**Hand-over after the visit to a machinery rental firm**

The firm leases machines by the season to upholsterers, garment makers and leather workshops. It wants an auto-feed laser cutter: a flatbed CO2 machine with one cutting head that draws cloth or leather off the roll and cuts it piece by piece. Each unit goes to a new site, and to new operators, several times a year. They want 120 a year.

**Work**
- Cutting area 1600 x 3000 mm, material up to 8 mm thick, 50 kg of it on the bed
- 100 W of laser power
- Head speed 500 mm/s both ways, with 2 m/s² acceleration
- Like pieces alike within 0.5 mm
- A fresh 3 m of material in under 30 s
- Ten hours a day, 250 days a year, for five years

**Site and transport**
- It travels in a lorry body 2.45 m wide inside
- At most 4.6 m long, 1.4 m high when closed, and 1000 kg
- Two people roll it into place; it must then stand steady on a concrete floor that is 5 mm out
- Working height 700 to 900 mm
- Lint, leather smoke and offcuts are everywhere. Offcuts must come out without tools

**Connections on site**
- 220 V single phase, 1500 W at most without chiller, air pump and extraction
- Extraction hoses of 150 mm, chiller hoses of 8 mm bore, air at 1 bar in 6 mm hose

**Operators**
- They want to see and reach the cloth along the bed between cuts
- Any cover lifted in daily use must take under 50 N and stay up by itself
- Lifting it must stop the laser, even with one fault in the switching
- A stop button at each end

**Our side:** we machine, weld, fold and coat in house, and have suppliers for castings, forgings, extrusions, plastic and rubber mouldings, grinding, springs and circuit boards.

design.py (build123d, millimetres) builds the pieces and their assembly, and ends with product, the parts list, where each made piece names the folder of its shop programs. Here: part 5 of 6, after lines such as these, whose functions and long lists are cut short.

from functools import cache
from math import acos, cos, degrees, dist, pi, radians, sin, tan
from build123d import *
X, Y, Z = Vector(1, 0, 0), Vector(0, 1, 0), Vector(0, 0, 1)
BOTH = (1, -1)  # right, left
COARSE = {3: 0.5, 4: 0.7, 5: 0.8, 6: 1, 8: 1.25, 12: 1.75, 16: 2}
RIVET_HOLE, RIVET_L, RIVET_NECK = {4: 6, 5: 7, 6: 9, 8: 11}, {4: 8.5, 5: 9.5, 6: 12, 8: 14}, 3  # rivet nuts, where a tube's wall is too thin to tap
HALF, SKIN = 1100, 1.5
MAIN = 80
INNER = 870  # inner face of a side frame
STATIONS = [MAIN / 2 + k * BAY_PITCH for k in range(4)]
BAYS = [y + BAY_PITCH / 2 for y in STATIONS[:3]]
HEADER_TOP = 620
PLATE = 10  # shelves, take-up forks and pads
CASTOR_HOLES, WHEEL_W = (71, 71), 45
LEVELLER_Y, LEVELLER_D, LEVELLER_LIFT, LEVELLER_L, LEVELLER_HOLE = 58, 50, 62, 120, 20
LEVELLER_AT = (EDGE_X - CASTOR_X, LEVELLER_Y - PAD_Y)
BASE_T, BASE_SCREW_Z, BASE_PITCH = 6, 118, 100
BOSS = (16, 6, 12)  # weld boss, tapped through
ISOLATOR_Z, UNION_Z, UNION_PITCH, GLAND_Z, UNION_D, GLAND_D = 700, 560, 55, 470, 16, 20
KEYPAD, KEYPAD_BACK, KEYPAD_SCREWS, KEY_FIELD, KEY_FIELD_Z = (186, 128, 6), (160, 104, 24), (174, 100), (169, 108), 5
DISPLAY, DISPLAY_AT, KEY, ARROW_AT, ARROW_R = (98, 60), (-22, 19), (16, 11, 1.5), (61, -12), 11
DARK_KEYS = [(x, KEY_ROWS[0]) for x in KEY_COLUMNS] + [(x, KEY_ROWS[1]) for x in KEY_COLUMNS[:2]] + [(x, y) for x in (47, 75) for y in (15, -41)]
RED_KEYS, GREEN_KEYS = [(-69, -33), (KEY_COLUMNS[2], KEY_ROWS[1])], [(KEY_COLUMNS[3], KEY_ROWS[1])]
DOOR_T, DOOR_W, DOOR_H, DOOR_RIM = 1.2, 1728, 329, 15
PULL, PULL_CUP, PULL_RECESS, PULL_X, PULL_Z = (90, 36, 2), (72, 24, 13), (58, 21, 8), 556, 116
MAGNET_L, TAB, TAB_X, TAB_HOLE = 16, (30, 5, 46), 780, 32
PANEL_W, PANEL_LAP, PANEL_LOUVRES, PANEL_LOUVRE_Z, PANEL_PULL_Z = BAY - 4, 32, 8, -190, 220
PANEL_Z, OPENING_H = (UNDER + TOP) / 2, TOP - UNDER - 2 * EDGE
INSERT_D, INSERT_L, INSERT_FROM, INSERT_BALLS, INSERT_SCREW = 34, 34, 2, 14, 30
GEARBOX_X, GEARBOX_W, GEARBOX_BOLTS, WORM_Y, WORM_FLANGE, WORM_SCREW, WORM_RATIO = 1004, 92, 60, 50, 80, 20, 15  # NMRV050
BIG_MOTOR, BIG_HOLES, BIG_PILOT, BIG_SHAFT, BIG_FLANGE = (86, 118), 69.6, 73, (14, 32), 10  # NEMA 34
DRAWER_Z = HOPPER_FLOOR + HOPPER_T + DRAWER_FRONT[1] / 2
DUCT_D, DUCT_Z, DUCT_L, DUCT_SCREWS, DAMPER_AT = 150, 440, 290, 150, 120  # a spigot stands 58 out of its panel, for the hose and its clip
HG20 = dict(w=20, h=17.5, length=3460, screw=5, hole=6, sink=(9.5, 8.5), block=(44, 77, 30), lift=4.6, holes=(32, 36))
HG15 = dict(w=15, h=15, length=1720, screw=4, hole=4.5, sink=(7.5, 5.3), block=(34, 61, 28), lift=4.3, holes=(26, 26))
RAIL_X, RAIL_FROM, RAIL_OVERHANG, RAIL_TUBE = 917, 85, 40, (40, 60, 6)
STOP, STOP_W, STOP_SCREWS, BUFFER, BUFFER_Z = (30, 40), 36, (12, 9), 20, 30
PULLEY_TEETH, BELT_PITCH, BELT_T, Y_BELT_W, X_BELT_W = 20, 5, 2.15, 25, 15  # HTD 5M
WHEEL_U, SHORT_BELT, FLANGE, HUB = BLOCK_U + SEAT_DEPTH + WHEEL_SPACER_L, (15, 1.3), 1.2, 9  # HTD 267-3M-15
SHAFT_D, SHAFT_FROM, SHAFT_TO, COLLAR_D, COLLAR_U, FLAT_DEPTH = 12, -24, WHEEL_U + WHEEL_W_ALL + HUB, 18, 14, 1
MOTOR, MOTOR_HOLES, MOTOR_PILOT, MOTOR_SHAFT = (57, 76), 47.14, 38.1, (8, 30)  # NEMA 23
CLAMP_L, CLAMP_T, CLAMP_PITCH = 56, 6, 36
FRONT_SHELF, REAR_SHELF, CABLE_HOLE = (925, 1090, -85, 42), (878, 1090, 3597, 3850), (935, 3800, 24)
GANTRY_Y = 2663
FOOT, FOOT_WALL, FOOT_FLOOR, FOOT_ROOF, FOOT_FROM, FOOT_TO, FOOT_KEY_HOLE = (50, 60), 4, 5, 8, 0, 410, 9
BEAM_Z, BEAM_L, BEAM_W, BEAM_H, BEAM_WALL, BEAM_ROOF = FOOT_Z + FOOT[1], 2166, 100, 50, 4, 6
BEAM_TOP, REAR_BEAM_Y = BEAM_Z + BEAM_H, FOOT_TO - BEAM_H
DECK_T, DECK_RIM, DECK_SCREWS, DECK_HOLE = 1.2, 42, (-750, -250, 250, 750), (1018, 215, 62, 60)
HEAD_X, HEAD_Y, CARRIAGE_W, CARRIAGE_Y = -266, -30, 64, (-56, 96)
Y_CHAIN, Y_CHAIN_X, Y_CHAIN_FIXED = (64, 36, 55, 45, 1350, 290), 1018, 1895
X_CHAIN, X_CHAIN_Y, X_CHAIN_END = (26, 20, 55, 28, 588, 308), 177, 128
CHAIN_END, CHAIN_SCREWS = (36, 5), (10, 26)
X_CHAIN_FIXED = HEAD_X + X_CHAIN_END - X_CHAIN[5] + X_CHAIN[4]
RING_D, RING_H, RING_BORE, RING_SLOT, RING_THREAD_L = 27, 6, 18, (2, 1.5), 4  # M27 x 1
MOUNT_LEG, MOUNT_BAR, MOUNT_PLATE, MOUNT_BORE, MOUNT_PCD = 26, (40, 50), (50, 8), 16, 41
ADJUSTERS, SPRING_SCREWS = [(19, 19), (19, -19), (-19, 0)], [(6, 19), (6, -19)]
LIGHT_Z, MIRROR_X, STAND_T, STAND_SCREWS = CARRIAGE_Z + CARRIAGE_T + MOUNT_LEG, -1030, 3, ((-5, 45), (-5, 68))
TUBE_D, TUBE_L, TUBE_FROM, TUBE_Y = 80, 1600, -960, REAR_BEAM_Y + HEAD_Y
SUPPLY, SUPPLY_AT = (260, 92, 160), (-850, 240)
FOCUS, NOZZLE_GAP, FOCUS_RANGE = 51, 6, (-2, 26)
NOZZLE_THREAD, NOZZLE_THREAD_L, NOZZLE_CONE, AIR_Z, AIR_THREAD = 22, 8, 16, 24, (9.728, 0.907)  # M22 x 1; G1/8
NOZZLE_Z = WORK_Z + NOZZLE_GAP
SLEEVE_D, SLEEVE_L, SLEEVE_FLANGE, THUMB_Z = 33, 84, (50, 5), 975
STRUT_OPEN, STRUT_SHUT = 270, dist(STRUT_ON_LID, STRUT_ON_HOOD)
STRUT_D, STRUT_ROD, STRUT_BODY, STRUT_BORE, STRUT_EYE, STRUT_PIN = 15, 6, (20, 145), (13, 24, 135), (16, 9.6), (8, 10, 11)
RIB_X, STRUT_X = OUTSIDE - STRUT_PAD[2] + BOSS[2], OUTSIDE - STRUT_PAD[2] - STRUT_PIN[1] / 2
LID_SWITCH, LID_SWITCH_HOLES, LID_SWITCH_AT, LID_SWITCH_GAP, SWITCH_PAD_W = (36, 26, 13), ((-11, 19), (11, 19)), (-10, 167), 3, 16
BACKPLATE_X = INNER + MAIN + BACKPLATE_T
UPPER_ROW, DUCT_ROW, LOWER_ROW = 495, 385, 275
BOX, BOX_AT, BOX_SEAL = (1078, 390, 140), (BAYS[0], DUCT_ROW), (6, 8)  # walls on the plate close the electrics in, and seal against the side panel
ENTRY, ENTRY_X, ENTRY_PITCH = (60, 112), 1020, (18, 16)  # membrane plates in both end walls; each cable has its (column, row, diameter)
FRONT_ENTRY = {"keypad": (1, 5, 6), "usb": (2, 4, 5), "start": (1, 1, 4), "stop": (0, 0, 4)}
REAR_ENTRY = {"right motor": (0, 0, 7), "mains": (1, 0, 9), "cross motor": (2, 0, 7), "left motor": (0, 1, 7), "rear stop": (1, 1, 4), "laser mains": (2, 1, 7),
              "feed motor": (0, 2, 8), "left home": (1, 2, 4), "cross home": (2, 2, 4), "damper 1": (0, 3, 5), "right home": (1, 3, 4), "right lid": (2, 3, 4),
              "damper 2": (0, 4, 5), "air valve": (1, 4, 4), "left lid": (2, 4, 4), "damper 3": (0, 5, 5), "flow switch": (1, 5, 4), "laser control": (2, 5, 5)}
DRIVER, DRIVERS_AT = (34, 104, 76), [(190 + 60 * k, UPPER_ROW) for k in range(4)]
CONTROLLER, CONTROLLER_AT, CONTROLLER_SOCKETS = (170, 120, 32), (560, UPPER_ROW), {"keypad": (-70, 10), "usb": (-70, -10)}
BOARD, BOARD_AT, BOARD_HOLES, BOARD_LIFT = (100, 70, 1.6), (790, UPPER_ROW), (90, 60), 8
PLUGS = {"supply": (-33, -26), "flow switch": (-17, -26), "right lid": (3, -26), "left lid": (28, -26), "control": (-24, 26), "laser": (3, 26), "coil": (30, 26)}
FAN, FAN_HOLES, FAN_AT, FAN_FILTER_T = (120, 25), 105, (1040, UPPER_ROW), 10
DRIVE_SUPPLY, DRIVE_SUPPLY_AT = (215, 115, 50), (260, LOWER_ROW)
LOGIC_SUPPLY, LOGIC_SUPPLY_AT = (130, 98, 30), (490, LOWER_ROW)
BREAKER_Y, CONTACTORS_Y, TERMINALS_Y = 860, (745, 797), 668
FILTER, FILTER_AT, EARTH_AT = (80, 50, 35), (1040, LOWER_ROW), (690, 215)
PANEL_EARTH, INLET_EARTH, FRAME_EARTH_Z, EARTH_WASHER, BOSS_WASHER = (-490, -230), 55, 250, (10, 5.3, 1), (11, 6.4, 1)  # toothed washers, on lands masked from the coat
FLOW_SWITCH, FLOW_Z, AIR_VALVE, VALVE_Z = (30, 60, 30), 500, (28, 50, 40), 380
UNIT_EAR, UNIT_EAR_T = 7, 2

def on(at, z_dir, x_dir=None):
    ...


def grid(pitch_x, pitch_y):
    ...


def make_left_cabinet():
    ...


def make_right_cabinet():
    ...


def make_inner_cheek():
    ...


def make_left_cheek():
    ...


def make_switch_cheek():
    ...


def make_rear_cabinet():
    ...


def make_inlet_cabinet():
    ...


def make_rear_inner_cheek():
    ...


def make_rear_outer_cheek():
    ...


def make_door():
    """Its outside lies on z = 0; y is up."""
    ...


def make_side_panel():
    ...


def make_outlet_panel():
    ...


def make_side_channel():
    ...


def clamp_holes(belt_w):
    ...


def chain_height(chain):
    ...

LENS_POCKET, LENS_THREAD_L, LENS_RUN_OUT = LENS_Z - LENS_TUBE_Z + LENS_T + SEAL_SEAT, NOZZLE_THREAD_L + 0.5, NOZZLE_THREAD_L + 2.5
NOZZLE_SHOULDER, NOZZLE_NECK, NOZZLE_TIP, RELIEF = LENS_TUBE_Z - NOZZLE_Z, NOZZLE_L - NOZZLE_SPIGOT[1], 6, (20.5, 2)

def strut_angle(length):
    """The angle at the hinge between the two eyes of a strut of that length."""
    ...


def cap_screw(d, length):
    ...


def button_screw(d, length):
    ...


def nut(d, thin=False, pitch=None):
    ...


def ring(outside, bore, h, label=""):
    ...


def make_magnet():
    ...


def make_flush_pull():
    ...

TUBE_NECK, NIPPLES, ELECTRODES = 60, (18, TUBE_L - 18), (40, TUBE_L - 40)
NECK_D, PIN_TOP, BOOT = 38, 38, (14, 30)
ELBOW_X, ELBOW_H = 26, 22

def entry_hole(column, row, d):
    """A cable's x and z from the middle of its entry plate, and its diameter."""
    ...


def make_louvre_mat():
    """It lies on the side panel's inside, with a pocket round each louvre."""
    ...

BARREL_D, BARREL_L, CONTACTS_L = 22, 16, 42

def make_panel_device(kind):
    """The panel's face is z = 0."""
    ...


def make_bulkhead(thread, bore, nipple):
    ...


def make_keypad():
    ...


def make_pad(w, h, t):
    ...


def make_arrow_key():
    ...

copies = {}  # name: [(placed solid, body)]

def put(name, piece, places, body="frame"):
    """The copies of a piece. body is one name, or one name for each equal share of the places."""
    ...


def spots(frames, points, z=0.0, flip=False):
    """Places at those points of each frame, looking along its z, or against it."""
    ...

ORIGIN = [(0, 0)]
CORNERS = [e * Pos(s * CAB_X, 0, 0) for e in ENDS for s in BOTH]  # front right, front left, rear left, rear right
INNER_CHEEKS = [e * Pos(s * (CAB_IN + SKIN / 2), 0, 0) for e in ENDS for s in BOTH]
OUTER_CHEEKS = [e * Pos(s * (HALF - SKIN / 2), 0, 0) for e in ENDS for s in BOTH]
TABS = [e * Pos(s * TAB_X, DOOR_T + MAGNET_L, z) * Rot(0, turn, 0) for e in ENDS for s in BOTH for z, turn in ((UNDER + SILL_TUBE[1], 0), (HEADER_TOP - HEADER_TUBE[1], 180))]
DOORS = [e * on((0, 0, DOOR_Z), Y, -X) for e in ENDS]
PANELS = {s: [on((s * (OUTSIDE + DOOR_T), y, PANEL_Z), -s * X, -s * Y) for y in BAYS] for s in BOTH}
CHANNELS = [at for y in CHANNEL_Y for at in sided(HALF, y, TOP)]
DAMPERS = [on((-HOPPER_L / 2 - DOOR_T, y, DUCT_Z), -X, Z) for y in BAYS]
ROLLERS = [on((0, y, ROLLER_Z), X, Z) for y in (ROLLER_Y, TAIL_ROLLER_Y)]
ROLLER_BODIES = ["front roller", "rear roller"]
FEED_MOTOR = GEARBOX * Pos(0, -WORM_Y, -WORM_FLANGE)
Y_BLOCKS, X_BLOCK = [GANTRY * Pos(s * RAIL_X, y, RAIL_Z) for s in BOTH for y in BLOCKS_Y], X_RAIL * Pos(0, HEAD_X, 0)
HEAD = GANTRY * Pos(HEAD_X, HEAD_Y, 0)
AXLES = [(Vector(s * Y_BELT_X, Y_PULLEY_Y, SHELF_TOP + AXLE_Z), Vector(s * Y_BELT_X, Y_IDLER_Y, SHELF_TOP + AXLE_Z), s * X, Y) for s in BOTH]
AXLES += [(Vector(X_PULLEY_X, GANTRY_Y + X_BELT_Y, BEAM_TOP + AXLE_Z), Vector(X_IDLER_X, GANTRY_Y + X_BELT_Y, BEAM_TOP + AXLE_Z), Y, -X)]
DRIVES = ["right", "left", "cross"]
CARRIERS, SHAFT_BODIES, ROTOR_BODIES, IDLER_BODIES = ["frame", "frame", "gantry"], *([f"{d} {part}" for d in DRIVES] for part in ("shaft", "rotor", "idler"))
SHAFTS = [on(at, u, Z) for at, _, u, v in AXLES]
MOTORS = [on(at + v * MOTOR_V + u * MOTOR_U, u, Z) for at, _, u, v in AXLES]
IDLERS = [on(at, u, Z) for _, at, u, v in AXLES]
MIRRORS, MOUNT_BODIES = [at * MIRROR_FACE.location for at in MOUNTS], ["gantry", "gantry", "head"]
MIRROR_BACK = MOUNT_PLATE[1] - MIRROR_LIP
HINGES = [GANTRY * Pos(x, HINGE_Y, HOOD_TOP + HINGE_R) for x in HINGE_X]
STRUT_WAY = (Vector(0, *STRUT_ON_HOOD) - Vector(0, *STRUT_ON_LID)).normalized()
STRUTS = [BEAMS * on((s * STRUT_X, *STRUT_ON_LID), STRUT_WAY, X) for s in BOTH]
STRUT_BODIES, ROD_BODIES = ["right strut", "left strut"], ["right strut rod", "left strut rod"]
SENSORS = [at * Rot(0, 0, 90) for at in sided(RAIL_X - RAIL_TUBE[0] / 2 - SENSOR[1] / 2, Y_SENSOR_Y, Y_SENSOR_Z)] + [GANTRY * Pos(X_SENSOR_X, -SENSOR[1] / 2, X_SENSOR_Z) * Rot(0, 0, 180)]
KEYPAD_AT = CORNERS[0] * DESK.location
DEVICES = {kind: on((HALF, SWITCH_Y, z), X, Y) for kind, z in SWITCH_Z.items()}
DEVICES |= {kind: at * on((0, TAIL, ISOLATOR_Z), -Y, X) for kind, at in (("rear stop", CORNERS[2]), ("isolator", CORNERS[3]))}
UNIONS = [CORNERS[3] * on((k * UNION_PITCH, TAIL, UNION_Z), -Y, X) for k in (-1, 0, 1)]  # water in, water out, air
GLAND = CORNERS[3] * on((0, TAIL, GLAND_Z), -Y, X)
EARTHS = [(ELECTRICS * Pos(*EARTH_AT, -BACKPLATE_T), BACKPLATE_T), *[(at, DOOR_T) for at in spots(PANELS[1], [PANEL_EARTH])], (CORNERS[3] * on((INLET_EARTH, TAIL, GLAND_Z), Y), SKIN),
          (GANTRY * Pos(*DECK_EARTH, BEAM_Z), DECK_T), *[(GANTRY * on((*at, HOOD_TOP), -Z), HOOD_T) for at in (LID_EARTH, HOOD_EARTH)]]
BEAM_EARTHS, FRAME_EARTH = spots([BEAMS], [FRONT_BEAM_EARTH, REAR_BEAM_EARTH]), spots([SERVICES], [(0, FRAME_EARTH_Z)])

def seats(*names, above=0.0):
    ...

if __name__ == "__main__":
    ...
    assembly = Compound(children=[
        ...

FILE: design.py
        *put("Service screw", cap_screw(4, 10), seats("service", above=UNIT_EAR_T)),  # Service screw

        *put("Right cabinet", make_right_cabinet(), CORNERS[:1]),  # Right cabinet
        *put("Left cabinet", make_left_cabinet(), CORNERS[1:2]),  # Left cabinet
        *put("Rear cabinet", make_rear_cabinet(), CORNERS[2:3]),  # Rear cabinet
        *put("Inlet cabinet", make_inlet_cabinet(), CORNERS[3:]),  # Inlet cabinet
        *put("Inner cheek", make_inner_cheek(), INNER_CHEEKS[:2]),  # Inner cheek
        *put("Rear inner cheek", make_rear_inner_cheek(), INNER_CHEEKS[2:]),  # Rear inner cheek
        *put("Switch cheek", make_switch_cheek(), OUTER_CHEEKS[:1]),  # Switch cheek
        *put("Left cheek", make_left_cheek(), OUTER_CHEEKS[1:2]),  # Left cheek
        *put("Rear outer cheek", make_rear_outer_cheek(), OUTER_CHEEKS[2:]),  # Rear outer cheek
        *put("Base screw", button_screw(4, 6), [at * on((k * BASE_PITCH, -BASE_T - SKIN, BASE_SCREW_Z), -Y) for at in CORNERS for k in (-1, 0, 1)]),  # Base screw
        *put("Cheek screw", button_screw(5, 10), seats("cheek", above=SKIN)),  # Cheek screw
        *put("Keypad", make_keypad(), [KEYPAD_AT]),  # Keypad
        *put("Display", make_pad(*DISPLAY, 1), spots([KEYPAD_AT], [DISPLAY_AT], KEY_FIELD_Z - 1.5)),  # Display
        *put("Function key", make_pad(*KEY), spots([KEYPAD_AT], DARK_KEYS, KEY_FIELD_Z)),  # Function key
        *put("Stop key", make_pad(*KEY), spots([KEYPAD_AT], RED_KEYS, KEY_FIELD_Z)),  # Stop key
        *put("Start key", make_pad(*KEY), spots([KEYPAD_AT], GREEN_KEYS, KEY_FIELD_Z)),  # Start key
        *put("Arrow key", make_arrow_key(), [KEYPAD_AT * Pos(*ARROW_AT, KEY_FIELD_Z) * Rot(0, 0, 90 * k) for k in range(4)]),  # Arrow key
        *put("Keypad screw", button_screw(3, 6), spots([KEYPAD_AT], grid(*KEYPAD_SCREWS), -SKIN, True)),  # Keypad screw
        *put("Stop button", make_panel_device("stop"), [DEVICES["stop"], DEVICES["rear stop"]]),  # Stop button
        *put("Key switch", make_panel_device("key"), [DEVICES["key"]]),  # Key switch
        *put("Start button", make_panel_device("start"), [DEVICES["start"]]),  # Start button
        *put("USB socket", make_panel_device("usb"), [DEVICES["usb"]]),  # USB socket
        *put("Isolator", make_panel_device("isolator"), [DEVICES["isolator"]]),  # Isolator
        *put("Device nut", ring(30, BARREL_D, 6), spots(DEVICES.values(), ORIGIN, -SKIN, True)),  # Device nut
        *put("Hose union", make_bulkhead(UNION_D, 6, 9), UNIONS[:2]),  # Hose union
        *put("Air union", make_bulkhead(UNION_D, 6.1, 12), UNIONS[2:]),  # Air union
        *put("Union nut", nut(16, True, 1.5), spots(UNIONS, ORIGIN, -SKIN, True)),  # Union nut
        *put("Cord gland", make_bulkhead(GLAND_D, 10, 17), [GLAND]),  # Cord gland
        *put("Gland nut", nut(20, True, 1.5), spots([GLAND], ORIGIN, -SKIN, True)),  # Gland nut
        *put("Side channel", make_side_channel(), CHANNELS),  # Side channel
        *put("Channel screw", button_screw(4, 10), seats("channel", above=SKIN)),  # Channel screw
        *put("Magnet", make_magnet(), [at * on((0, 0, TAB_HOLE), -Y) for at in TABS]),  # Magnet
        *put("Door", make_door(), DOORS),  # Door
        *put("Side panel", make_side_panel(), PANELS[1]),  # Side panel
        *put("Louvre mat", make_louvre_mat(), spots(PANELS[1][:1], [(0, PANEL_LOUVRE_Z)], DOOR_T)),  # Louvre mat
        *put("Outlet panel", make_outlet_panel(), PANELS[-1]),  # Outlet panel
        *put("Panel screw", button_screw(5, 10), seats("panel", above=DOOR_T)),  # Panel screw
        *put("Flush pull", make_flush_pull(), spots(DOORS, [(s * PULL_X, PULL_Z) for s in BOTH]) + spots(PANELS[1] + PANELS[-1], [(0, PANEL_PULL_Z)]) + spots(PANELS[-1], [(0, DRAWER_Z - PANEL_Z)])),  # Flush pull
    ])

    # ------------------------------------------------------------ the product

    WHITE, GREY, BLACK, DARK, ANODISED = "#d6d9d2 paint", "#7a7b81 paint", "#26262b paint", "#3d3f45 paint", "black anodised"
    STEEL, SHEET, ALU, PROFILE = "mild steel S235", "steel DC01", "aluminium 6061-T6", "aluminium 6063-T6"
    FRAME = ["Top rail right", "Top rail left", "Bottom rail right", "Bottom rail left", "Post", "Service post", "Sill", "Tie", "End header", "Mid header", "Return bar",
             "Bed member", "Outrigger", "Lower edge rail", "Upper edge rail", "Edge post", "Corner post", "Drive post", "Corner pad", "Base plate", "Door tab",
             "Bearing plate", "Fork plate", "Take-up fork", "Front shelf", "Rear shelf", "Earth boss"]
    WRAPS = ["Right cabinet", "Left cabinet", "Rear cabinet", "Inlet cabinet"]
    CHEEKS = ["Inner cheek", "Rear inner cheek", "Switch cheek", "Left cheek", "Rear outer cheek"]
    RIVET_NUTS = [f"Rivet nut M{d}" for d in RIVET_HOLE]
    KEYPAD_PARTS = ["Keypad", "Display", "Function key", "Stop key", "Start key", "Arrow key"]

    def made(material, finish, *names, **more):
        return {n: {"folder": n.lower().replace(" ", "_").replace("-", "_"), "material": material, "finish": finish, **more} for n in names}

    def bought(label, finish, material, grams=None, threads=()):
        return {"bought": label, "finish": finish, "material": material} | ({"grams": grams} if grams else {}) | ({"threads": list(threads)} if threads else {})

    def thread(d, start, way, length, male=False, pitch=None):
        return {"male": male, "d": d, "pitch": pitch or COARSE[d], "from": Vector(start), "to": Vector(start) + way * length}

    def each(*names):
        return [f"{name}-{k + 1}" for name in names for k in range(len(copies[name]))]

    def share(k, parts, *names):
        """The copies of those pieces that belong to the k-th of several like units."""
        return [c for name in names for i, c in enumerate(each(name)) if i * parts // len(copies[name]) == k]

    def solid(copy):
        name, _, k = copy.rpartition("-")
        return copies[name][int(k) - 1][0]

    def meeting(first, second, kind):
        """Joins between those copies that lie face to face."""
        boxes = {c: solid(c).bounding_box(optimal=False) for c in {*first, *second}}
        laps = {tuple(sorted((a, b))): sorted(min(p, q) - max(r, s) for p, q, r, s in zip(boxes[a].max, boxes[b].max, boxes[a].min, boxes[b].min)) for a in first for b in second if a != b}
        return [[*pair, kind] for pair, lap in laps.items() if lap[0] > -0.2 and lap[1] > 1]

    def set_in(nuts, tubes):
        """Joins each nut to the tube that it lies in."""
        boxes = {c: solid(c).bounding_box(optimal=False) for c in tubes}
        middles = {c: (solid(c).location * Pos(0, 0, -RIVET_NECK)).position for c in nuts}
        return [[a, next(b for b, box in boxes.items() if all(low < v < high for low, v, high in zip(box.min, middles[a], box.max))), "press"] for a in nuts]

    def pairs(first, second, kind):
        return [[a, second[k * len(second) // len(first)], kind] for k, a in enumerate(first)]

    def step(parts, way, travel=150):
        return [{"put": parts, "from": Vector(way), "travel": travel}]

    def axial(parts, sign=1, travel=60):
        """Steps that bring each copy in along its own z."""
        ways = {}
        for c in parts:
            ways.setdefault(tuple(round(v, 4) for v in Plane(solid(c).location).z_dir * sign), []).append(c)
        return [s for way, same in ways.items() for s in step(same, way, travel)]

    def inward(parts, travel=150):
        """Steps that bring each copy in from its own side of the machine."""
        return [s for side in BOTH for s in step([c for c in parts if side * solid(c).location.position.X > 0], side * X, travel) if s["put"]]

    def first(*parts):
        return [{"put": list(parts)}]

    def group(name, steps, way=None, travel=150):
        return [{"group": name, "steps": steps}] + (step(["@" + name], way, travel) if way else [])

    def hinge(name, carrier, at, axis, **more):
        return {"name": name, "type": "hinge", "on": carrier, "moves": name, "at": Vector(at), "axis": axis, **more}

    def cable(d, finish, *legs):
        """Legs are (body, corner, corner, ...); the corners are rounded, and share the straight between them."""
        points = [(leg[0], Vector(p)) for leg in legs for p in leg[1:]]
        through = [[*points[0], (points[1][1] - points[0][1]).normalized()]]
        for (_, a), (body, b), (_, c) in zip(points, points[1:], points[2:]):
            r = min(65, (b - a).length / (1.1 if a is points[0][1] else 2), (c - b).length / (1.1 if c is points[-1][1] else 2))
            for way, at in (((b - a).normalized(), -r), ((c - b).normalized(), r)):
                if (b + way * at - through[-1][1]).length > 2:
                    through.append([body, b + way * at, way])
        return {"d": d, "finish": finish, "through": through + [[*points[-1], (points[-1][1] - points[-2][1]).normalized()]]}

    def roller_steps(k):
        journals = [["Journal-1", "Drive journal-1"], ["Journal-2", "Journal-3"]][k]
        steps = first(f"Roller shell-{k + 1}") + axial(share(k, 2, "Roller hub")) + axial(journals) + step([f"Roller cover-{k + 1}"], X, 2000)
        if k:
            steps += step(["Take-up bearing-1", "Take-up insert-1"], X, 100) + step(["Take-up bearing-2", "Take-up insert-2"], -X, 100)
            steps += inward(each("Window nut"), 60) + axial(each("Jack rod")) + axial(each("Eye nut"), travel=100)
        else:
            steps += axial(each("Flange bearing", "Flange insert"), travel=220) + axial(each("Gearbox spacer"), travel=180) + step(each("Key"), Z, 30) + step(["@feed drive"], -X, 150)
            steps += axial(each("End washer")) + axial(each("End screw"))
        return group(ROLLER_BODIES[k], steps, Y if k else -Y, 250)

    def drive_steps(k):
        def of(*names):
            return share(k, 3, *names)
        u, outer, inner = AXLES[k][2], of("Bearing outer"), of("Bearing inner")
        spindle = first(*of("Drive shaft")) + step([outer[1], inner[1]], u, 100) + step(of("Inner spacer"), u, 100) + step(of("Outer spacer"), u, 100) + step([outer[0], inner[0]], u, 100)
        motor = first(*of("Axis motor", "Axis rotor")) + step(of("Pinion"), u, 40) + axial(of("Pinion screw"), travel=20)
        steps = (first(["Drive block-1", "Drive block left-1", "Drive block-2"][k]) + step([f"@{DRIVES[k]} spindle"], -u, 120) + step(of("Bearing retainer"), -u, 60) + axial(of("Retainer screw"))
                 + step(of("Wheel spacer"), u, 50) + step(of("Reduction wheel"), u, 50) + axial(of("Wheel screw"), travel=40) + step([each("Y pulley", "X pulley")[k]], -u, 50) + axial(of("Pulley screw"), travel=40)
                 + step([f"@{DRIVES[k]} motor"], -u, 100) + axial(of("Motor screw")) + [{"put": of("Short belt"), "in_place": "threaded"}])
        idler = (first(*of("Idler block")) + step([each("Y idler", "X idler")[k], each("Y idler sleeve", "X idler sleeve")[k]], -u, 40) + axial([each("Y axle", "X axle")[k]], travel=80)
                 + axial(of("Axle washer")) + axial(of("Axle nut")))
        return (group(f"{DRIVES[k]} spindle", spindle) + group(f"{DRIVES[k]} motor", motor) + group(f"{DRIVES[k]} drive", steps, Z) + axial(of("Block screw"), travel=100)
                + group(f"{DRIVES[k]} tensioner", idler, Z) + axial(of("Idler block screw"), travel=100) + axial(of("Tension screw"), travel=40))

    def mount_steps(k):
        def of(*names):
            return share(k, 3, *names)
        plate = first(*of("Mirror plate")) + axial(of("Mirror")) + axial(of("Mirror ring")) + axial(of("Adjuster nut")) + axial(of("Adjuster"))
        back = Plane(MIRRORS[k]).z_dir
        return group(f"mirror {k + 1}", plate) + group(f"mount {k + 1}", first(*of("Mirror block")) + step([f"@mirror {k + 1}"], back, 40) + axial(of("Mirror spring")) + axial(of("Spring screw")))

    def earth_steps(k):
        return axial([f"Earth stud-{k}"], -1) + axial([f"Earth washer-{k}"], travel=30) + axial([f"Earth nut-{k}"], travel=30)

    def cabinet_steps(k, fittings=()):
        inner, outer = each("Inner cheek", "Rear inner cheek")[k], each("Switch cheek", "Left cheek", "Rear outer cheek")[k]
        side = X if CORNERS[k].position.X > 0 else -X
        return group(WRAPS[k].lower(), first(*each(WRAPS[k])) + step([inner], -side) + step([outer], side) + list(fittings), Y if k > 1 else -Y, 400)

    def plate_point(at, dy=0, dz=0, h=0):
        return (BACKPLATE_X + h, at[0] + dy, at[1] + dz)

    def moved(y):
        return GANTRY_Y + y

    def on_gantry(*points):
        return [(x, moved(y), z) for x, y, z in points]

    def by_chain(lane, layer, d, finish, start, height, onward, *beyond):
        """From the frame through the Y chain, in that lane and layer, and up through the deck to that height."""
        x, low, r = Y_CHAIN_X + lane, HEADER_TOP + DOOR_T + Y_CHAIN[1] / 2 - layer, Y_CHAIN[2] + layer
        rise, turn, up, (_, y, z) = BAYS[1] + layer, Y_CHAIN_FIXED + Y_CHAIN[4] + r, moved(DECK_HOLE[1] + layer), start[-1]
        return cable(d, finish, ("frame", *start, (x, y + (200 if y < rise else -200), z), (x, rise, z), (x, rise, low), (x, turn, low)),
                     ("gantry", (x, turn, low + 2 * r), (x, up, low + 2 * r), (x, up, height), *on_gantry(*onward)), *beyond)

    def along_deck(height, y, over, *rest):
        """Down to the deck's floor, along it in lane y, and up over the laser supply."""
        return height, [(880, y, height), (680, y, DECK_FLOOR), (-520, y, DECK_FLOOR), (-670, y, over), *rest]

    def laser_terminal(y, z=None):
        return (SUPPLY_AT[0] + SUPPLY[0] / 2 - 9, y, z or BEAM_Z + SUPPLY[2] - 3)

    def entry_point(name, y):
        x, z, _ = entry_hole(*(REAR_ENTRY | FRONT_ENTRY)[name])
        return (ENTRY_X + x, y, BOX_AT[1] + z)

    def out_of_box(name, terminal, y):
        """From a terminal over the units to the cable's own lane, through its entry plate, and on to y."""
        lane, top = entry_point(name, y), (OVER_UNITS, *terminal[1:])
        if name in FRONT_ENTRY:
            return [terminal, top, (OVER_UNITS, 250 - 12 * FRONT_ENTRY[name][0], terminal[2]), entry_point(name, 170), lane]
        return [terminal, top, (OVER_UNITS, terminal[1] + 50, lane[2]), entry_point(name, terminal[1] + 130), lane]

    def from_box(name, finish, terminal, y, *rest):
        return cable((REAR_ENTRY | FRONT_ENTRY)[name][2], finish, ("frame", *out_of_box(name, terminal, y), *rest))

    def to_left(name, finish, terminal, y, *rest):
        """Out of the bundle at y, and across the machine under the hoppers."""
        x, z = 1045 if REAR_ENTRY[name][0] else 975, entry_point(name, y)[2]
        return from_box(name, finish, terminal, y - 160, (x, y - 80, z), (x, y, z), (x, y, UNDER_HOPPERS), (rest[0][0], y, UNDER_HOPPERS), *rest)

    def to_gantry(name, finish, terminal, lane, layer, *onward):
        return by_chain(lane, layer, REAR_ENTRY[name][2], finish, out_of_box(name, terminal, 1400), *onward)

    def jumper(d, finish, a, b, out):
        return cable(d, finish, ("frame", a, (BACKPLATE_X + out, *a[1:]), (BACKPLATE_X + out, *b[1:]), b))

    def pole(terminal, dy, dz=0):
        return (terminal[0], terminal[1] + dy, terminal[2] + dz)

    def to_y_motor(s):
        x, y, socket = s * (CABLE_HOLE[0] + 4), CABLE_HOLE[1], SOCKETS[s < 0]
        return [(x, y, 660), (x, y, 905), (s * 892, socket.Y + 50, 905), (s * 892, socket.Y, socket.Z), socket]

    def to_y_home(s):
        x, y, switch = s * (CABLE_HOLE[0] - 5), CABLE_HOLE[1], SENSORS[s < 0].position
        return [(x, y, 640), (x, y, 822), (s * 880, 3760, 822), (s * 880, 3560, 828), (s * 880, 3420, 832), (switch.X, switch.Y + 60, 799), (switch.X, switch.Y, 799), switch]

    def to_lid_switch(s, z):
        x, (y, top) = s * (RIB_X - LID_SWITCH[2] / 2), LID_SWITCH_AT
        return [(x, y + 50, z), (x, y, z), (x, y, BEAM_TOP + top - LID_SWITCH_GAP / 2 - LID_SWITCH[1])]

    OVER_UNITS, UNDER_HOPPERS, DECK_FLOOR = 1086, 215, BEAM_Z + 8
    MOTOR_OUT = [plate_point(at, 6, -33, DRIVER[2] + 10) for at in DRIVERS_AT]
    STEP_IN = [plate_point(at, 6, 38, DRIVER[2] + 10) for at in DRIVERS_AT]
    *STEP_OUT, INPUTS, OUTPUTS, HOMES, LASER_PORT = [plate_point(CONTROLLER_AT, 38 * k - 57, s * 52, CONTROLLER[2] - 2) for s in BOTH for k in range(4)]
    SOCKET = {name: plate_point(CONTROLLER_AT, *at, CONTROLLER[2] + 4) for name, at in CONTROLLER_SOCKETS.items()}
    PLUG = {name: plate_point(BOARD_AT, *at, 18) for name, at in PLUGS.items()}
    SUPPLY_48, SUPPLY_24 = (lambda dz, at=at, size=size: plate_point(at, size[0] / 2 - 9, dz, size[2] - 4) for at, size in ((DRIVE_SUPPLY_AT, DRIVE_SUPPLY), (LOGIC_SUPPLY_AT, LOGIC_SUPPLY)))
    BREAKER_IN, BREAKER_OUT = (plate_point((BREAKER_Y, LOWER_ROW), 9, s * 30, 50) for s in (-1, 1))
    (MAIN_IN, MAIN_OUT), (LASER_OUT, LASER_IN) = ([plate_point((y, LOWER_ROW), 17, s * 28, 60) for s in BOTH] for y in CONTACTORS_Y)
    MAIN_COIL, LASER_COIL, LASER_MONITOR = pole(MAIN_IN, -34), pole(LASER_OUT, -23), pole(LASER_OUT, -34)
    TERMINAL = [plate_point((TERMINALS_Y, LOWER_ROW), 8 * k - 44, 19, 32) for k in range(12)]
    TERMINAL_BELOW = [pole(terminal, 0, -38) for terminal in TERMINAL]
    SOCKETS = [(at * Pos(0, 0, -MOTOR[1] - 8)).position for at in MOTORS]
    X_PLUG_Y = SOCKETS[2].Y - GANTRY_Y + 4  # an angled plug, so that the lead stays out of the laser's beam
    INSIDE = {kind: (at * Pos(0, 0, -CONTACTS_L)).position for kind, at in DEVICES.items()}
    NIPPLE = [(at * Pos(0, 0, -30)).position for at in UNIONS]
    TUBE_TOP, (WATER_OUT_X, WATER_IN_X), (CATHODE_X, ANODE_X) = LIGHT_Z + PIN_TOP, *([TUBE_FROM + z for z in pins] for pins in (NIPPLES, ELECTRODES))
    STUDS = [(at * Pos(0, 0, 12)).position for at, t in EARTHS]
    FRAME_LUG, FRONT_LUG, REAR_LUG = (at.position for at in spots(FRAME_EARTH, ORIGIN, BOSS[2] + 7) + spots(BEAM_EARTHS, ORIGIN, 6))
    HOSE, LEAD_WIRE, SIGNAL, MAINS, EARTH = "white plastic", "black rubber", "grey plastic", "black rubber", "#b5c22a plastic"
    (FLOW_IN, FLOW_OUT), (VALVE_OUT, VALVE_IN) = ([Vector(INNER + MAIN + size[2] / 2, STATIONS[3] + s * (size[1] / 2 + 14), z) for s in (-1, 1)] for size, z in ((FLOW_SWITCH, FLOW_Z), (AIR_VALVE, VALVE_Z)))
    X_LOW = BEAM_Z + DECK_T + X_CHAIN[1] / 2
    X_TURN, X_HIGH, AIR_X = X_CHAIN_FIXED - X_CHAIN[4] - X_CHAIN[2], X_LOW + 2 * X_CHAIN[2], HEAD_X + ELBOW_X
    Y_RANGE = [RAIL_FROM + BUFFER - FOOT_FROM - GANTRY_Y, RAIL_FROM + HG20["length"] - BUFFER - FOOT_TO - GANTRY_Y]
    X_RANGE = [s * (HG15["length"] / 2 - BUFFER - CARRIAGE_W / 2) - HEAD_X for s in (-1, 1)]
    TURN_PER_MM = 360 / (PULLEY_TEETH * BELT_PITCH)
    GUIDE_20, GUIDE_15, CASTOR, STEPPER = "linear guide HGH20CA on HGR20 rail", "linear guide HGH15CA on HGR15 rail", "swivel castor 75 x 45 mm, nylon tread, 500 kg", "stepper motor 57 x 76, 2.2 N m, 4 A, flange tapped M4"
    WORM_BOX, FEED_STEPPER, PAD = "worm gearbox NMRV050 15:1", "stepper motor 86 x 118, 8.5 N m, 5.6 A", "operator keypad with display, for a DSP laser controller"
    DAMPER, LID_HINGE, WIRE_BELT = "duct damper 150 mm with 24 V 2 N m 3 s actuator", "butt hinge 56 x 60", "wire conveyor belt with welded edges, 1664 wide, 9.6 pitch, 1.6 wire"

    GAS_SPRING, LID_OPEN = "gas spring 15/6, 180 N, stroke 100, 270 between eyes", strut_angle(STRUT_OPEN) - strut_angle(STRUT_SHUT)
    BARREL = [thread(BARREL_D, (0, 0, 0), -Z, BARREL_L, True, 1)]
    INSERT_THREAD = [thread(6, (INSERT_D / 2, 0, INSERT_SCREW), -X, 4.5)]

    def hub_thread(belt_w, hub, bore, d):
        return [thread(d, (hub / 2, 0, belt_w + 3 + HUB / 2), -X, (hub - bore) / 2)]

    def block_threads(rail):
        return [thread(rail["screw"], (x, y, rail["block"][2]), -Z, rail["screw"] + 1) for x, y in grid(*rail["holes"])]

    def chain_threads(chain, top):
        return [thread(4, (x + top * (chain[4] - chain[5]), 0, top * (chain_height(chain) - CHAIN_END[1])), Z, CHAIN_END[1]) for x in CHAIN_SCREWS]

    product = {
        "name": "Auto-feed CO2 laser cutter 1630",
        "yearly": 120,
        "pieces": {
            **made(STEEL, WHITE, *FRAME, "Chain arm"),
            **made(STEEL, WHITE, "Corner pad", threads=[thread(16, (*LEVELLER_AT, PLATE / 2), -Z, PLATE)] + [thread(8, (*p, PLATE / 2), -Z, PLATE) for p in grid(*CASTOR_HOLES)]),
            **made(SHEET, WHITE, *WRAPS, *CHEEKS, "Side channel", "Cable tray", "Baffle", "Lower baffle", "Backplate", "Box wall"),
            **made(STEEL, GREY, "Hinge bar", "Hinge stay", "Lid tube", "Lid rib", "Strut pad", "Switch pad"),
            **made(STEEL, WHITE, "Earth boss", folder="boss"),
            **made(STEEL, GREY, "Strut boss", folder="boss"),
            **made(SHEET, GREY, "Door", "Side panel", "Outlet panel", "Lid", "Hood back", "Hood end right", "Hood end left", "Hatch cover", "Scrap drawer", "Drawer front"),
            **made(SHEET, BLACK, "Hopper", "Hopper end", "Outlet end", "Saddle bracket", "Infeed guide", "Deck", "Home flag", "Head flag", "Chain hanger", "Mirror stand"),
            **made("aluminium 5052-H32", "#6a696d anodised", "Support plate"),
            **made(STEEL, DARK, "Rail beam right", "Rail beam left", "Beam lug"),
            **made(STEEL, BLACK, "Infeed bar", "Bar foot", "Roller shell", "Roller hub"),
            **made(STEEL, "blackened steel", "Journal", "Drive journal"),
            **made(STEEL, "zinc steel", "Jack bar", "Gearbox spacer", "End washer", "Torque arm", "Bearing retainer"),
            **made("stainless steel 304", "stainless steel", "Edge strip", "Beam shim"),
            **made("rubber NBR", "#c9544a plastic", "Roller cover"),
            **made("rubber EPDM", "black rubber", "Tube liner", "Hopper packing", "Wiper"),
            **made("steel C45", "steel", "Drive shaft", "Inner spacer", "Wheel spacer", "Outer spacer"),
            **made(PROFILE, "aluminium", "Slat", "Slat tie", "Belt guide", "Gantry foot"),
            **made(PROFILE, ANODISED, "Front beam", "Rear beam"),
            **made(ALU, ANODISED, "Drive block", "Drive block left", "Idler block", "Belt tongue", "Carriage", "Tube saddle", "Tube cap", "End stop", "Gantry stop", "Striker", "Mirror block", "Focus sleeve"),
            **made(ALU, ANODISED, "Mirror plate", threads=[thread(RING_D, (0, 0, MIRROR_BACK), -Z, RING_THREAD_L, pitch=1)] + [thread(4, (*p, MIRROR_BACK), -Z, MOUNT_PLATE[1]) for p in ADJUSTERS]),
            **made(ALU, ANODISED, "Mirror ring", threads=[thread(RING_D, (0, 0, 0), Z, RING_H, True, 1)]),
            **made(ALU, ANODISED, "Nozzle", threads=[thread(NOZZLE_THREAD, (0, 0, NOZZLE_NECK), -Z, NOZZLE_THREAD_L - RELIEF[1], True, 1)]),
            **made(ALU, "aluminium", "Lens tube", threads=[thread(NOZZLE_THREAD, (0, 0, 0), Z, LENS_THREAD_L, pitch=1)]),
            **made("stainless steel 304", "stainless steel", "Mirror spring"),
            **made("acrylic", "clear", "Window"),
            **made("FR4", "green plastic", "Interlock board"),
            **{name: {"bought": solids[0][0].label} for name, solids in copies.items() if solids[0][0].label},
            **{name: bought(f"steel rivet nut M{d}, flush head", "zinc steel", STEEL, None, [thread(d, (0, 0, -RIVET_NECK), -Z, RIVET_L[d] - RIVET_NECK)])
               for name, d in [*zip(RIVET_NUTS, RIVET_HOLE), ("Guide nut", 4)]},
            **{name: bought("sealed ball bearing 6301-2RS", "steel", "bearing steel 100Cr6", grams) for name, grams in (("Bearing outer", 44), ("Bearing inner", 16))},
            "Castor": bought(CASTOR, "zinc steel", STEEL, 650),
            "Castor wheel": bought(CASTOR, "#3a2426 plastic", "PA6", 120),
            "Castor hub": bought(CASTOR, "zinc steel", "cast iron", 450),
            "Levelling foot": bought("levelling foot M16, 50 mm", "zinc steel", STEEL, 400, [thread(16, (0, 0, 16), Z, LEVELLER_L - 16, True)]),
            "Magnet": bought("pot magnet 25 mm with M5 stud, 60 N", "zinc steel", STEEL, 55, [thread(5, (0, 0, 0), -Z, 6, True)]),
            "Flush pull": bought("snap-in flush pull 90 mm", "chrome", "ABS"),
            "Damper": bought(DAMPER, "zinc steel", "galvanised steel DX51D", 1500),
            "Damper blade": bought(DAMPER, "zinc steel", "galvanised steel DX51D", 190),
            "Wear strip": bought("clip-on wear strip 6 x 13, for 1 mm sheet", "black plastic", "HDPE"),
            "Hopper seal": bought("self-adhesive foam strip 20 x 28, squeezed to 20 x 20", "black rubber", "foam"),
            "Arm bush": bought("stepped rubber bush 24/18 x 8, bore 12", "black rubber", "rubber NR"),
            "Bush sleeve": bought("steel spacer sleeve 12 x 8.4 x 16", "zinc steel", STEEL),
            "Bush washer": bought("large washer ISO 7093, 8.4 x 24 x 2", "zinc steel", STEEL),
            "Key": bought("parallel key DIN 6885 A 8 x 7 x 50", "steel", "steel C45"),
            "Flange bearing": bought("flanged ball bearing unit UCFL205", "#3f5a4c paint", "cast iron", 560),
            "Flange insert": bought("flanged ball bearing unit UCFL205", "steel", "bearing steel 100Cr6", 110, INSERT_THREAD),
            "Take-up bearing": bought("take-up ball bearing unit UCT205", "#3f5a4c paint", "cast iron", 750),
            "Take-up insert": bought("take-up ball bearing unit UCT205", "steel", "bearing steel 100Cr6", 110, INSERT_THREAD),
            "Wire belt": bought(WIRE_BELT, "#8b8a8d steel", "stainless steel 304", 28000),
            "Belt edge": bought(WIRE_BELT, "#8b8a8d steel", "stainless steel 304", 600),
            "Gearbox": bought(WORM_BOX, "#3b6aa0 paint", "aluminium A380", 2200, [thread(8, (-GEARBOX_W / 2, y, z), X, 12) for y, z in grid(GEARBOX_BOLTS, GEARBOX_BOLTS)]
                              + [thread(6, (x, y - WORM_Y, -WORM_FLANGE), Z, 14) for x, y in grid(BIG_HOLES, BIG_HOLES)]),
            "Worm wheel": bought(WORM_BOX, "brass", "phosphor bronze", 1000),
            "Worm": bought(WORM_BOX, "steel", "case-hardening steel 16MnCr5", 330, [thread(4, (-12.5, 0, WORM_SCREW), X, 5.5)]),
            "Feed motor": bought(FEED_STEPPER, BLACK, STEEL, 2800),
            "Feed rotor": bought(FEED_STEPPER, "steel", "steel C45", 1000),
            "Axis motor": bought(STEPPER, BLACK, STEEL, 850, [thread(4, p, -Z, 5) for p in grid(MOTOR_HOLES, MOTOR_HOLES)]),
            "Axis rotor": bought(STEPPER, "steel", "steel C45", 240),
            "Y rail": bought(GUIDE_20, "steel", "steel C45", 7650),
            "Y block": bought(GUIDE_20, "steel", "bearing steel 100Cr6", 300, block_threads(HG20)),
            "Y block seal": bought(GUIDE_20, "#b8303c plastic", "PA6"),
            "X rail": bought(GUIDE_15, "steel", "steel C45", 2490),
            "X block": bought(GUIDE_15, "steel", "bearing steel 100Cr6", 180, block_threads(HG15)),
            "X block seal": bought(GUIDE_15, "#b8303c plastic", "PA6"),
            "Buffer": bought("rubber buffer 20 x 20 with M6 stud", "black rubber", "rubber NR", None, [thread(6, (0, 0, 0), -Z, 6, True)]),
            "Y pulley": bought("timing pulley HTD 20-5M-25, bore 12", "aluminium", ALU, None, hub_thread(Y_BELT_W, 26, SHAFT_D, 5)),
            "X pulley": bought("timing pulley HTD 20-5M-15, bore 12", "aluminium", ALU, None, hub_thread(X_BELT_W, 26, SHAFT_D, 5)),
            "Reduction wheel": bought("timing pulley HTD 60-3M-15, bore 12", "aluminium", ALU, None, hub_thread(SHORT_BELT[0], 26, SHAFT_D, 5)),
            "Pinion": bought("timing pulley HTD 20-3M-15, bore 8", "aluminium", ALU, None, hub_thread(SHORT_BELT[0], 18, MOTOR_SHAFT[0], 3)),
            "Y idler": bought("idler pulley HTD 20-5M-25 on two ball bearings", "aluminium", ALU),
            "Y idler sleeve": bought("idler pulley HTD 20-5M-25 on two ball bearings", "steel", "steel C45"),
            "X idler": bought("idler pulley HTD 20-5M-15 on two ball bearings", "aluminium", ALU),
            "X idler sleeve": bought("idler pulley HTD 20-5M-15 on two ball bearings", "steel", "steel C45"),
            "Short belt": bought("timing belt HTD 267-3M-15", "black rubber", "rubber CR"),
            "Y belt": bought("timing belt HTD 5M-25, steel cords", "black rubber", "TPU", 880),
            "X belt": bought("timing belt HTD 5M-15, steel cords", "black rubber", "TPU", 260),
            "Y clamp": bought("timing belt clamp plate 5M-25", "aluminium", ALU, None, [thread(4, p, Z, CLAMP_T) for p in clamp_holes(Y_BELT_W)]),
            "X clamp": bought("timing belt clamp plate 5M-15", "aluminium", ALU),
            "Y chain": bought("cable chain 25 x 54, R55, steel end brackets", "black plastic", "PA6-GF30", None, chain_threads(Y_CHAIN, 0)),
            "Y chain loop": bought("cable chain 25 x 54, R55, steel end brackets", "black plastic", "PA6-GF30", None, chain_threads(Y_CHAIN, 1)),
            "X chain": bought("cable chain 12 x 22, R55, steel end brackets", "black plastic", "PA6-GF30", None, chain_threads(X_CHAIN, 0)),
            "X chain loop": bought("cable chain 12 x 22, R55, steel end brackets", "black plastic", "PA6-GF30", None, chain_threads(X_CHAIN, 1)),
            "Front beam cap": bought("end cap for profile 100 x 50", "black plastic", "PA6"),
            "Rear beam cap": bought("end cap for profile 50 x 50", "black plastic", "PA6"),
            "Grommet": bought("edge grommet 62 x 60", "black rubber", "rubber EPDM"),
            "Tray grommet": bought("edge grommet 64 x 90", "black rubber", "rubber EPDM"),
            "Cable bush": bought("cable bush for a 24 mm hole", "black rubber", "rubber EPDM"),
            "Hinge": bought(LID_HINGE, "black paint", "zinc"),
            "Hinge leaf": bought(LID_HINGE, "black paint", "zinc"),
            "Gas strut": bought(GAS_SPRING, "black paint", STEEL, 75),
            "Strut rod": bought(GAS_SPRING, "chrome", "steel C45", 45),
            "Strut pin": bought("shoulder screw ISO 7379, 8 x 10, M6", "blackened steel", "alloy steel 42CrMo4", None, [thread(6, (0, 0, 0), -Z, STRUT_PIN[2], True)]),
            "Lid switch": bought("coded magnetic safety switch 36 x 26 x 13, two reed contacts 24 V 0.4 A, on at 5 mm, off at 15", "red plastic", "PA6-GF30", 25),
            "Lid magnet": bought("coded magnet 36 x 26 x 13, for a guard", "red plastic", "PA6-GF30", 20),
            "Electrode boot": bought("silicone terminal boot 40 kV", "white rubber", "silicone"),
            "Cap screw": bought("knurled thumb screw M5 x 25, high type", "zinc steel", STEEL, None, [thread(5, (0, 0, 0), -Z, 25, True)]),
            "Laser tube": bought("CO2 laser tube 100 W, 80 x 1600, water-cooled", "clear", "glass", 3600),
            "Mirror": bought("molybdenum mirror 25 x 3", "chrome", "stainless steel 304", 15),
            "Lens": bought("zinc selenide lens 20, focus 50.8", "#f0c020 plastic", "glass", 3),
            "Adjuster": bought("knurled screw M4 x 20", "brass", "brass C360", None, [thread(4, (0, 0, 0), -Z, 20, True)]),
            "Thumb screw": bought("knurled thumb screw M4 x 10", "brass", "brass C360", None, [thread(4, (0, 0, 0), -Z, 10, True)]),
            "Air elbow": bought("push-in elbow G1/8 for 6 mm hose", "black plastic", "brass C360", 12, [thread(AIR_THREAD[0], (0, 0, 7.5), Z, 5, True, AIR_THREAD[1])]),
            "Laser supply": bought("laser power supply 100 W, 220 V 550 W, 30 kV 28 mA", BLACK, "aluminium 5052-H32", 2900),
            "Sensor": bought("inductive proximity switch SN04-N, 24 V", "black plastic", "ABS", 30),
            "Stepper driver": bought("stepper driver 24-80 V, 6 A", BLACK, ALU, 320),
            "Controller": bought("DSP laser controller, 4 axes, 24 V 10 W", "#d9d6cb plastic", "ABS V0", 480),
            "Drive supply": bought("switching power supply 48 V 600 W", "aluminium", "aluminium 5052-H32", 1100),
            "Logic supply": bought("switching power supply 24 V 75 W", "aluminium", "aluminium 5052-H32", 340),
            "Mains filter": bought("mains filter 250 V 10 A", "zinc steel", SHEET, 220),
            "Wire duct": bought("slotted wire duct 40 x 40", "#5b7fb0 plastic", "PVC"),
            "DIN rail": bought("DIN rail TH35", "zinc steel", SHEET),
            "Breaker": bought("circuit breaker 2-pole C10, 250 V", "white plastic", "PA6 V0", 220),
            "Contactor": bought("contactor 3 + 1 poles 12 A, coil 24 V", "grey plastic", "PA6 V0", 340),
            "Terminal row": bought("terminal blocks 12 x 4 mm2", "grey plastic", "PA6 V0", 160),
            "Fan": bought("fan 120 x 25 with guard, 24 V 4 W", "black plastic", "PBT-GF30 V0", 160),
            "Fan filter": bought("dust filter 120 x 120 with felt mat", "black plastic", "ABS V0", 50),
            "Box seal": bought("clip-on edge seal, for 1.2 mm sheet", "black rubber", "rubber EPDM"),
            "Louvre mat": bought("self-adhesive filter foam 8 mm, self-extinguishing", "black rubber", "foam"),
            "Rear entry": bought("membrane cable entry plate 60 x 112, IP54", "grey rubber", "TPE"),
            "Front entry": bought("membrane cable entry plate 60 x 112, IP54, blind where not pierced", "grey rubber", "TPE"),
            "Earth washer": bought("toothed washer DIN 6797 A 5.3", "zinc steel", "spring steel"),
            "Boss washer": bought("toothed washer DIN 6797 A 6.4", "zinc steel", "spring steel"),
            "Flow switch": bought("water flow switch, 8 mm hose, reed contact", "white plastic", "acetal (POM)", 60),
            "Air valve": bought("solenoid air valve 24 V 3 W, 6 mm hose", "aluminium", ALU, 130),
            "Keypad": bought(PAD, "#e2e2dd plastic", "ABS", 380, [thread(3, p, Z, KEYPAD[2] - 1) for p in grid(*KEYPAD_SCREWS)]),
            "Display": bought(PAD, "#3c4651 plastic", "acrylic"),
            "Function key": bought(PAD, "#55585c plastic", "silicone"),
            "Stop key": bought(PAD, "#d0506a plastic", "silicone"),
            "Start key": bought(PAD, "#5f9a7c plastic", "silicone"),
            "Arrow key": bought(PAD, "#ddd85a plastic", "silicone"),
            "Stop button": bought("emergency stop button 22 mm, 2 NC contacts, 250 V 6 A", "red plastic", "PA6 V0", None, BARREL),
            "Key switch": bought("key switch 22 mm, 250 V 6 A", "chrome", "PA6 V0", None, BARREL),
            "Start button": bought("push button 22 mm, 250 V 6 A", "green plastic", "PA6 V0", None, BARREL),
            "USB socket": bought("USB panel socket 22 mm", "black plastic", "PA6 V0", None, BARREL),
            "Isolator": bought("main isolator switch 2-pole, 250 V 20 A", "red plastic", "PA6 V0", None, BARREL),
            "Device nut": bought("ring nut M22 x 1", "black plastic", "PA6", None, [thread(BARREL_D, (0, 0, 0), Z, 6, pitch=1)]),
            "Hose union": bought("bulkhead hose union M16 x 1.5", "brass", "brass C360", None, [thread(16, (0, 0, 0), -Z, 14, True, 1.5)]),
            "Air union": bought("push-in bulkhead union M16 x 1.5, for 6 mm hose", "brass", "brass C360", None, [thread(16, (0, 0, 0), -Z, 14, True, 1.5)]),
            "Cord gland": bought("cable gland M20 x 1.5 with cord grip", "black plastic", "PA6", None, [thread(20, (0, 0, 0), -Z, 14, True, 1.5)]),
        },
        "bodies": {body: [c for name in copies for c, (_, b) in zip(each(name), copies[name]) if b == body] for body in dict.fromkeys(b for name in copies for _, b in copies[name])},
        # All welds are MIG, but for the TIG seams of the sheet pieces and of the aluminium slats.
        # Set screws, spring screws and the end screw, and all screws on the gantry that are not for setting, go in with medium threadlocker.
        "joins": [
            *meeting(each(*FRAME), each(*FRAME), "weld"),
            *meeting(each(*WRAPS), each(*CHEEKS), "weld"),
            *meeting(each("Hopper"), each("Hopper end", "Outlet end"), "weld"),
            *meeting(each("Slat", "Belt guide"), each("Slat tie"), "weld"),
            *meeting(each("Beam lug"), each("Rail beam right", "Rail beam left"), "weld"),
            *pairs(each("Hood end right", "Hood end left"), each("Hood back"), "weld"),
            *pairs(each("Roller hub"), each("Roller shell"), "weld"),
            *pairs(each("Roller hub"), ["Journal-1", "Drive journal-1", "Journal-2", "Journal-3"], "press"),
            *meeting(each("Baffle"), each("Bed member"), "weld"),
            *pairs(each("Lower baffle"), each("Mid header"), "weld"),
            *pairs(each("Drawer front"), each("Scrap drawer"), "weld"),
            *pairs(each("Box wall"), each("Backplate"), "weld"), [*each("Box wall"), "weld"],
            *pairs(each("Hinge bar", "Lid tube", "Lid rib"), each("Lid"), "weld"),
            *pairs(each("Lid rib"), each("Lid tube"), "weld"),
            *pairs(each("Strut boss"), each("Lid rib"), "weld"),
            *[join for pad in ("Strut pad", "Switch pad") for join in pairs(each(pad), each("Hood end right", "Hood end left"), "weld")],
            *pairs(each("Belt edge"), each("Wire belt"), "weld"),  # by the belt's maker: the three are one bought belt
            *pairs(each("Roller cover"), each("Roller shell"), "glue"),  # on bare steel: the shell is masked
            *pairs(each("Wiper"), each("Baffle"), "glue"),
            *pairs(each("Louvre mat"), each("Side panel"), "glue"),
            *meeting(each("Hopper seal"), each("Top rail right", "Top rail left"), "glue"),
            *pairs(each("Wear strip"), each("Hopper")[::2], "clamp"),
            *pairs(each("Box wall"), each("Box seal"), "clamp"),
            *pairs(each("Window"), each("Lid"), "glue"),  # by acrylic foam tape, which lets the panes grow; its thickness is left out
            *pairs(each("Scrap drawer"), each("Hopper"), "rests"),
            *pairs(each("Magnet"), each("Door"), "magnet"),
            *pairs(each("Flush pull")[:4], each("Door"), "snap"),
            *pairs(each("Flush pull")[4:], each("Side panel", "Outlet panel", "Drawer front"), "snap"),
            *pairs(each("Breaker", "Contactor", "Terminal row"), each("DIN rail"), "snap"),
            *pairs(each("Damper nut"), each("Outlet end"), "press"),
            *set_in(each(*RIVET_NUTS, "Guide nut"), each(*FRAME, "Infeed bar")),  # they are set by a pull that folds them behind the wall
            *pairs(each("Supply nut"), each("Deck"), "press"),
            *pairs(each("Grommet", "Tray grommet", "Cable bush", "Rear entry", "Front entry"), ["Deck-1", "Cable tray-3", *each("Rear shelf", "Box wall")], "press"),  # rubber, drawn as it sits
            *pairs(each("Standoff", "Unit nut"), each("Backplate"), "press"),
            *pairs(each("Earth stud"), each("Backplate", "Side panel", "Inlet cabinet", "Deck", "Lid", "Hood back"), "press"),
            *pairs(each("Front beam cap", "Rear beam cap"), each("Front beam", "Rear beam"), "press"),  # their ribs grip, and are left off
            *pairs(each("Bearing inner"), each("Drive shaft"), "press"),
            *pairs(each("Tube liner"), each("Laser tube"), "press"),  # they slip on, and grip once the caps squeeze them
            *pairs(each("Tube cap"), each("Tube liner"), "clamp"),
            *pairs(each("Electrode boot"), each("Laser tube"), "press"),  # stretched over the pins, and drawn as they sit
        ],
        # The castors swivel and roll only while the machine is moved in, before its feet are screwed down. They, the take-up slides and the mirrors' tilt are drawn fixed
        "joints": [
            {"name": "y", "type": "slide", "on": "frame", "moves": "gantry", "at": Y_BLOCKS[0].position, "axis": Y, "range": Y_RANGE},
            {"name": "x", "type": "slide", "on": "gantry", "moves": "head", "at": X_BLOCK.position, "axis": X, "range": X_RANGE},
            {"name": "focus", "type": "slide", "on": "head", "moves": "focus", "at": HEAD.position + Z * THUMB_Z, "axis": Z, "range": FOCUS_RANGE, "holds_by": ["Thumb screw-1", "Lens tube-1"]},
            hinge("front roller", "frame", ROLLERS[0].position, X) | {"name": "feed"},
            hinge("rear roller", "frame", ROLLERS[1].position, X),
            hinge("feed rotor", "frame", FEED_MOTOR.position, Z),
            # The shut lid's weight outdoes its gas struts by 8 N m, so 26 N lift it; from 30 degrees they hold it up, and they stop it at 100
            hinge("lid", "gantry", HINGES[1].position, -X, range=[0, LID_OPEN], holds_by=["Gas strut-1", "Strut rod-1"]),
            *[hinge(body, "lid", at.position, X) for body, at in zip(STRUT_BODIES, STRUTS)],
            *[{"name": rod, "type": "slide", "on": body, "moves": rod, "at": at.position + STRUT_WAY * STRUT_BORE[2], "axis": STRUT_WAY, "range": [0, STRUT_OPEN - STRUT_SHUT]}
              for body, rod, at in zip(STRUT_BODIES, ROD_BODIES, STRUTS)],
            *[hinge(body, carrier, at.position, axis) for bodies, places in ((SHAFT_BODIES, SHAFTS), (ROTOR_BODIES, MOTORS), (IDLER_BODIES, IDLERS))
              for body, carrier, at, axis in zip(bodies, CARRIERS, places, (X, X, Y))],
            *[hinge(f"damper {k + 1}", "frame", (at * Pos(0, 0, DAMPER_AT)).position, Z, range=[0, 90]) for k, at in enumerate(DAMPERS)],
        ],
        "loops": [{"between": [rod, "gantry"], "at": (at * Pos(0, 0, STRUT_SHUT)).position, "axis": X} for rod, at in zip(ROD_BODIES, STRUTS)],
        "stops": [
            {"joint": "y", "at": Y_RANGE[0], "between": ["Striker-1", "Buffer-2"]},
            {"joint": "y", "at": Y_RANGE[1], "between": ["Striker-2", "Buffer-1"]},
            {"joint": "x", "at": X_RANGE[0], "between": ["Carriage-1", "Buffer-6"]},
            {"joint": "x", "at": X_RANGE[1], "between": ["Carriage-1", "Buffer-5"]},
            {"joint": "lid", "at": 0, "between": ["Lid-1", "Hood end right-1"]},
            {"joint": "lid", "at": LID_OPEN, "between": ["Strut rod-1", "Gas strut-1"]},
        ],
        "couples": [
            *[{"follows": shaft, "drive": axis, "ratio": -TURN_PER_MM, "between": [wheel, clamp], "belt": belt}
              for shaft, axis, wheel, clamp, belt in zip(SHAFT_BODIES, "yyx", each("Y pulley", "X pulley"), each("Y clamp", "X clamp"), each("Y belt", "X belt"))],
            *[{"follows": idler, "drive": shaft, "between": [a, b], "belt": belt}
              for idler, shaft, a, b, belt in zip(IDLER_BODIES, SHAFT_BODIES, each("Y idler", "X idler"), each("Y pulley", "X pulley"), each("Y belt", "X belt"))],
            *[{"follows": motor, "drive": shaft, "between": [a, b], "belt": belt}
              for motor, shaft, a, b, belt in zip(ROTOR_BODIES, SHAFT_BODIES, each("Pinion"), each("Reduction wheel"), each("Short belt"))],
            {"follows": "feed rotor", "drive": "feed", "ratio": WORM_RATIO, "between": ["Worm-1", "Worm wheel-1"], "unit": True},
            {"follows": "rear roller", "drive": "feed", "between": ["Roller cover-2", "Roller cover-1"], "belt": "Belt edge-1"},
        ],
        # A 57 mm stepper gives 0.9 N m at 900 rpm and 2.2 N m at rest; 3:1 and a pulley of 100 mm a turn at 90% make 150 and 370 N. Y has two.
        # The 86 mm stepper gives 3 N m at 390 rpm; 15:1 at 75% makes 34 N m, and its driver limits the peak to 70.
        # Y's rating is that of both its motors, of which the right one is named. Each has its own driver and homes on its own switch, which squares the gantry.
        "drives": [
            {"joint": "y", "by": ["Axis motor-1", "Axis rotor-1"], "rated": 300, "peak": 740, "speed": 500},
            {"joint": "x", "by": ["Axis motor-3", "Axis rotor-3"], "rated": 150, "peak": 370, "speed": 500},
            {"joint": "feed", "by": ["Feed motor-1", "Feed rotor-1"], "rated": 34, "peak": 70, "speed": 155},
            *[{"joint": f"damper {k}", "by": [f"Damper-{k}", f"Damper blade-{k}"], "rated": 2, "peak": 2, "speed": 30} for k in (1, 2, 3)],
        ],
        "tools": [{"on": "Nozzle-1", "at": HEAD.position + Z * NOZZLE_Z, "payload_kg": 0.2}],  # the head carries nothing; this is the pull of its hose
        "carries": [{"on": each("Slat"), "newtons": 500}],
        # Mains 220 V 7 A: cord, isolator, filter, breaker, terminals. From the terminals the 24 V supply; through the main contactor the 48 V supply, and on through the laser contactor the laser supply.
        # 24 V 3 A: interlock board, fan, and the main contactor's coil, which runs through the key switch and both stop buttons and is latched by the start button.
        #   That contactor's third pole feeds the controller, with keypad, three home switches, air valve and three dampers: a stop cuts the drives and the laser
        #   and ends the job, and after a start the controller homes afresh.
        # 48 V 12.5 A: drivers 1 to 4 for the Y right, Y left and X motors (4 A each) and the feed motor (5.6 A); step and direction come from the controller.
        # Home switches Y right, Y left and X: three cores each to the controller's home inputs.
        # Laser control: fire, level and common go from the controller to the board's J6, and with the enable line from J7 to the laser supply (four cores, screened).
        # Interlock: the flow switch (J2, two cores) and the first contacts of both lid switches (J3, J4, four cores each) feed the board's relay, which gives the enable.
        #   Their second contacts feed the laser contactor's coil (J5), so an open lid also takes the 220 V off the laser supply. The controller reads the first channel
        #   at J6 and the second at that contactor's auxiliary contact, halts the axes if either opens, and won't start while they differ.
        # 30 kV 28 mA: laser supply to the tube's anode and back from its cathode, both under boots.
        # Earth: the cord's green-yellow core goes to the inlet cabinet's stud, from there to the frame's boss, and in the mains cables to the backplate and the laser supply;
        #   side panels, deck, both beams, hood and lid have leads of their own. Their ring lugs are left off
        "cables": [
            cable(9, MAINS, ("frame", GLAND.position + Y * 60, GLAND.position - Y * 80, GLAND.position + Vector(-28, -80, 90), INSIDE["isolator"] + Vector(-6, -58, -60), INSIDE["isolator"] + Vector(-6, -58, 0), INSIDE["isolator"] + X * -6)),
            cable(9, MAINS, ("frame", INSIDE["isolator"] + X * 6, INSIDE["isolator"] + Vector(6, -130, 0), (1075, 3730, 560), (1075, 3730, 345), entry_point("mains", 3660), (1020, 3560, 280), (1020, 1400, 280), entry_point("mains", 1260), entry_point("mains", 1110),
                             plate_point(FILTER_AT, 90, -73, 17), plate_point(FILTER_AT, 0, -73, 17), plate_point(FILTER_AT, 0, -39, 17))),
            cable(6, MAINS, ("frame", plate_point(FILTER_AT, 0, 39, 17), plate_point(FILTER_AT, 0, 62, 17), plate_point(FILTER_AT, -80, 62, 17), (1045, 940, BREAKER_IN[2]), (1045, *BREAKER_IN[1:]), BREAKER_IN)),
            *[jumper(5, MAINS, *lead) for lead in ((BREAKER_OUT, TERMINAL[10], 112), (TERMINAL[11], MAIN_IN, 96), (pole(MAIN_OUT, -11), SUPPLY_48(-18), 100), (TERMINAL_BELOW[9], SUPPLY_24(-18), 75), (MAIN_OUT, LASER_IN, 90))],
            *[jumper(4, "red plastic", SUPPLY_48(5 * k), pole(p, 0, 15), 104 + 5 * k) for k, p in enumerate(MOTOR_OUT)],
            *[jumper(4, SIGNAL, a, b, 104 + 5 * k) for k, (a, b) in enumerate(zip(STEP_OUT, STEP_IN[::-1]))],
            *[jumper(4, SIGNAL, *lead) for lead in ((SUPPLY_24(15), TERMINAL[0], 55), (TERMINAL[1], pole(MAIN_IN, -23), 96), (TERMINAL[2], PLUG["supply"], 98), (TERMINAL[3], plate_point(FAN_AT, -62, -40, FAN[1] / 2), 104), (TERMINAL[4], MAIN_COIL, 88),
                                                    (pole(MAIN_OUT, -23), pole(INPUTS, -10), 116), (LASER_PORT, PLUG["control"], 70), (PLUG["coil"], LASER_COIL, 110), (LASER_MONITOR, pole(INPUTS, 10), 110))],
            jumper(4, EARTH, TERMINAL_BELOW[8], tuple(STUDS[0]), 55),
            cable(3, EARTH, ("frame", STUDS[0], (985, *EARTH_AT), (985, 800, EARTH_AT[1]), (1050, 1000, STUDS[1].Z), (1050, STUDS[1].Y, STUDS[1].Z), STUDS[1])),
            cable(3, EARTH, ("frame", GLAND.position - Y * 30, GLAND.position - Y * 70, STUDS[4] - Y * 58, STUDS[4])),
            cable(3, EARTH, ("frame", STUDS[4], STUDS[4] - Y * 40, (990, 3760, FRAME_EARTH_Z), (990, STATIONS[3], FRAME_EARTH_Z), FRAME_LUG)),
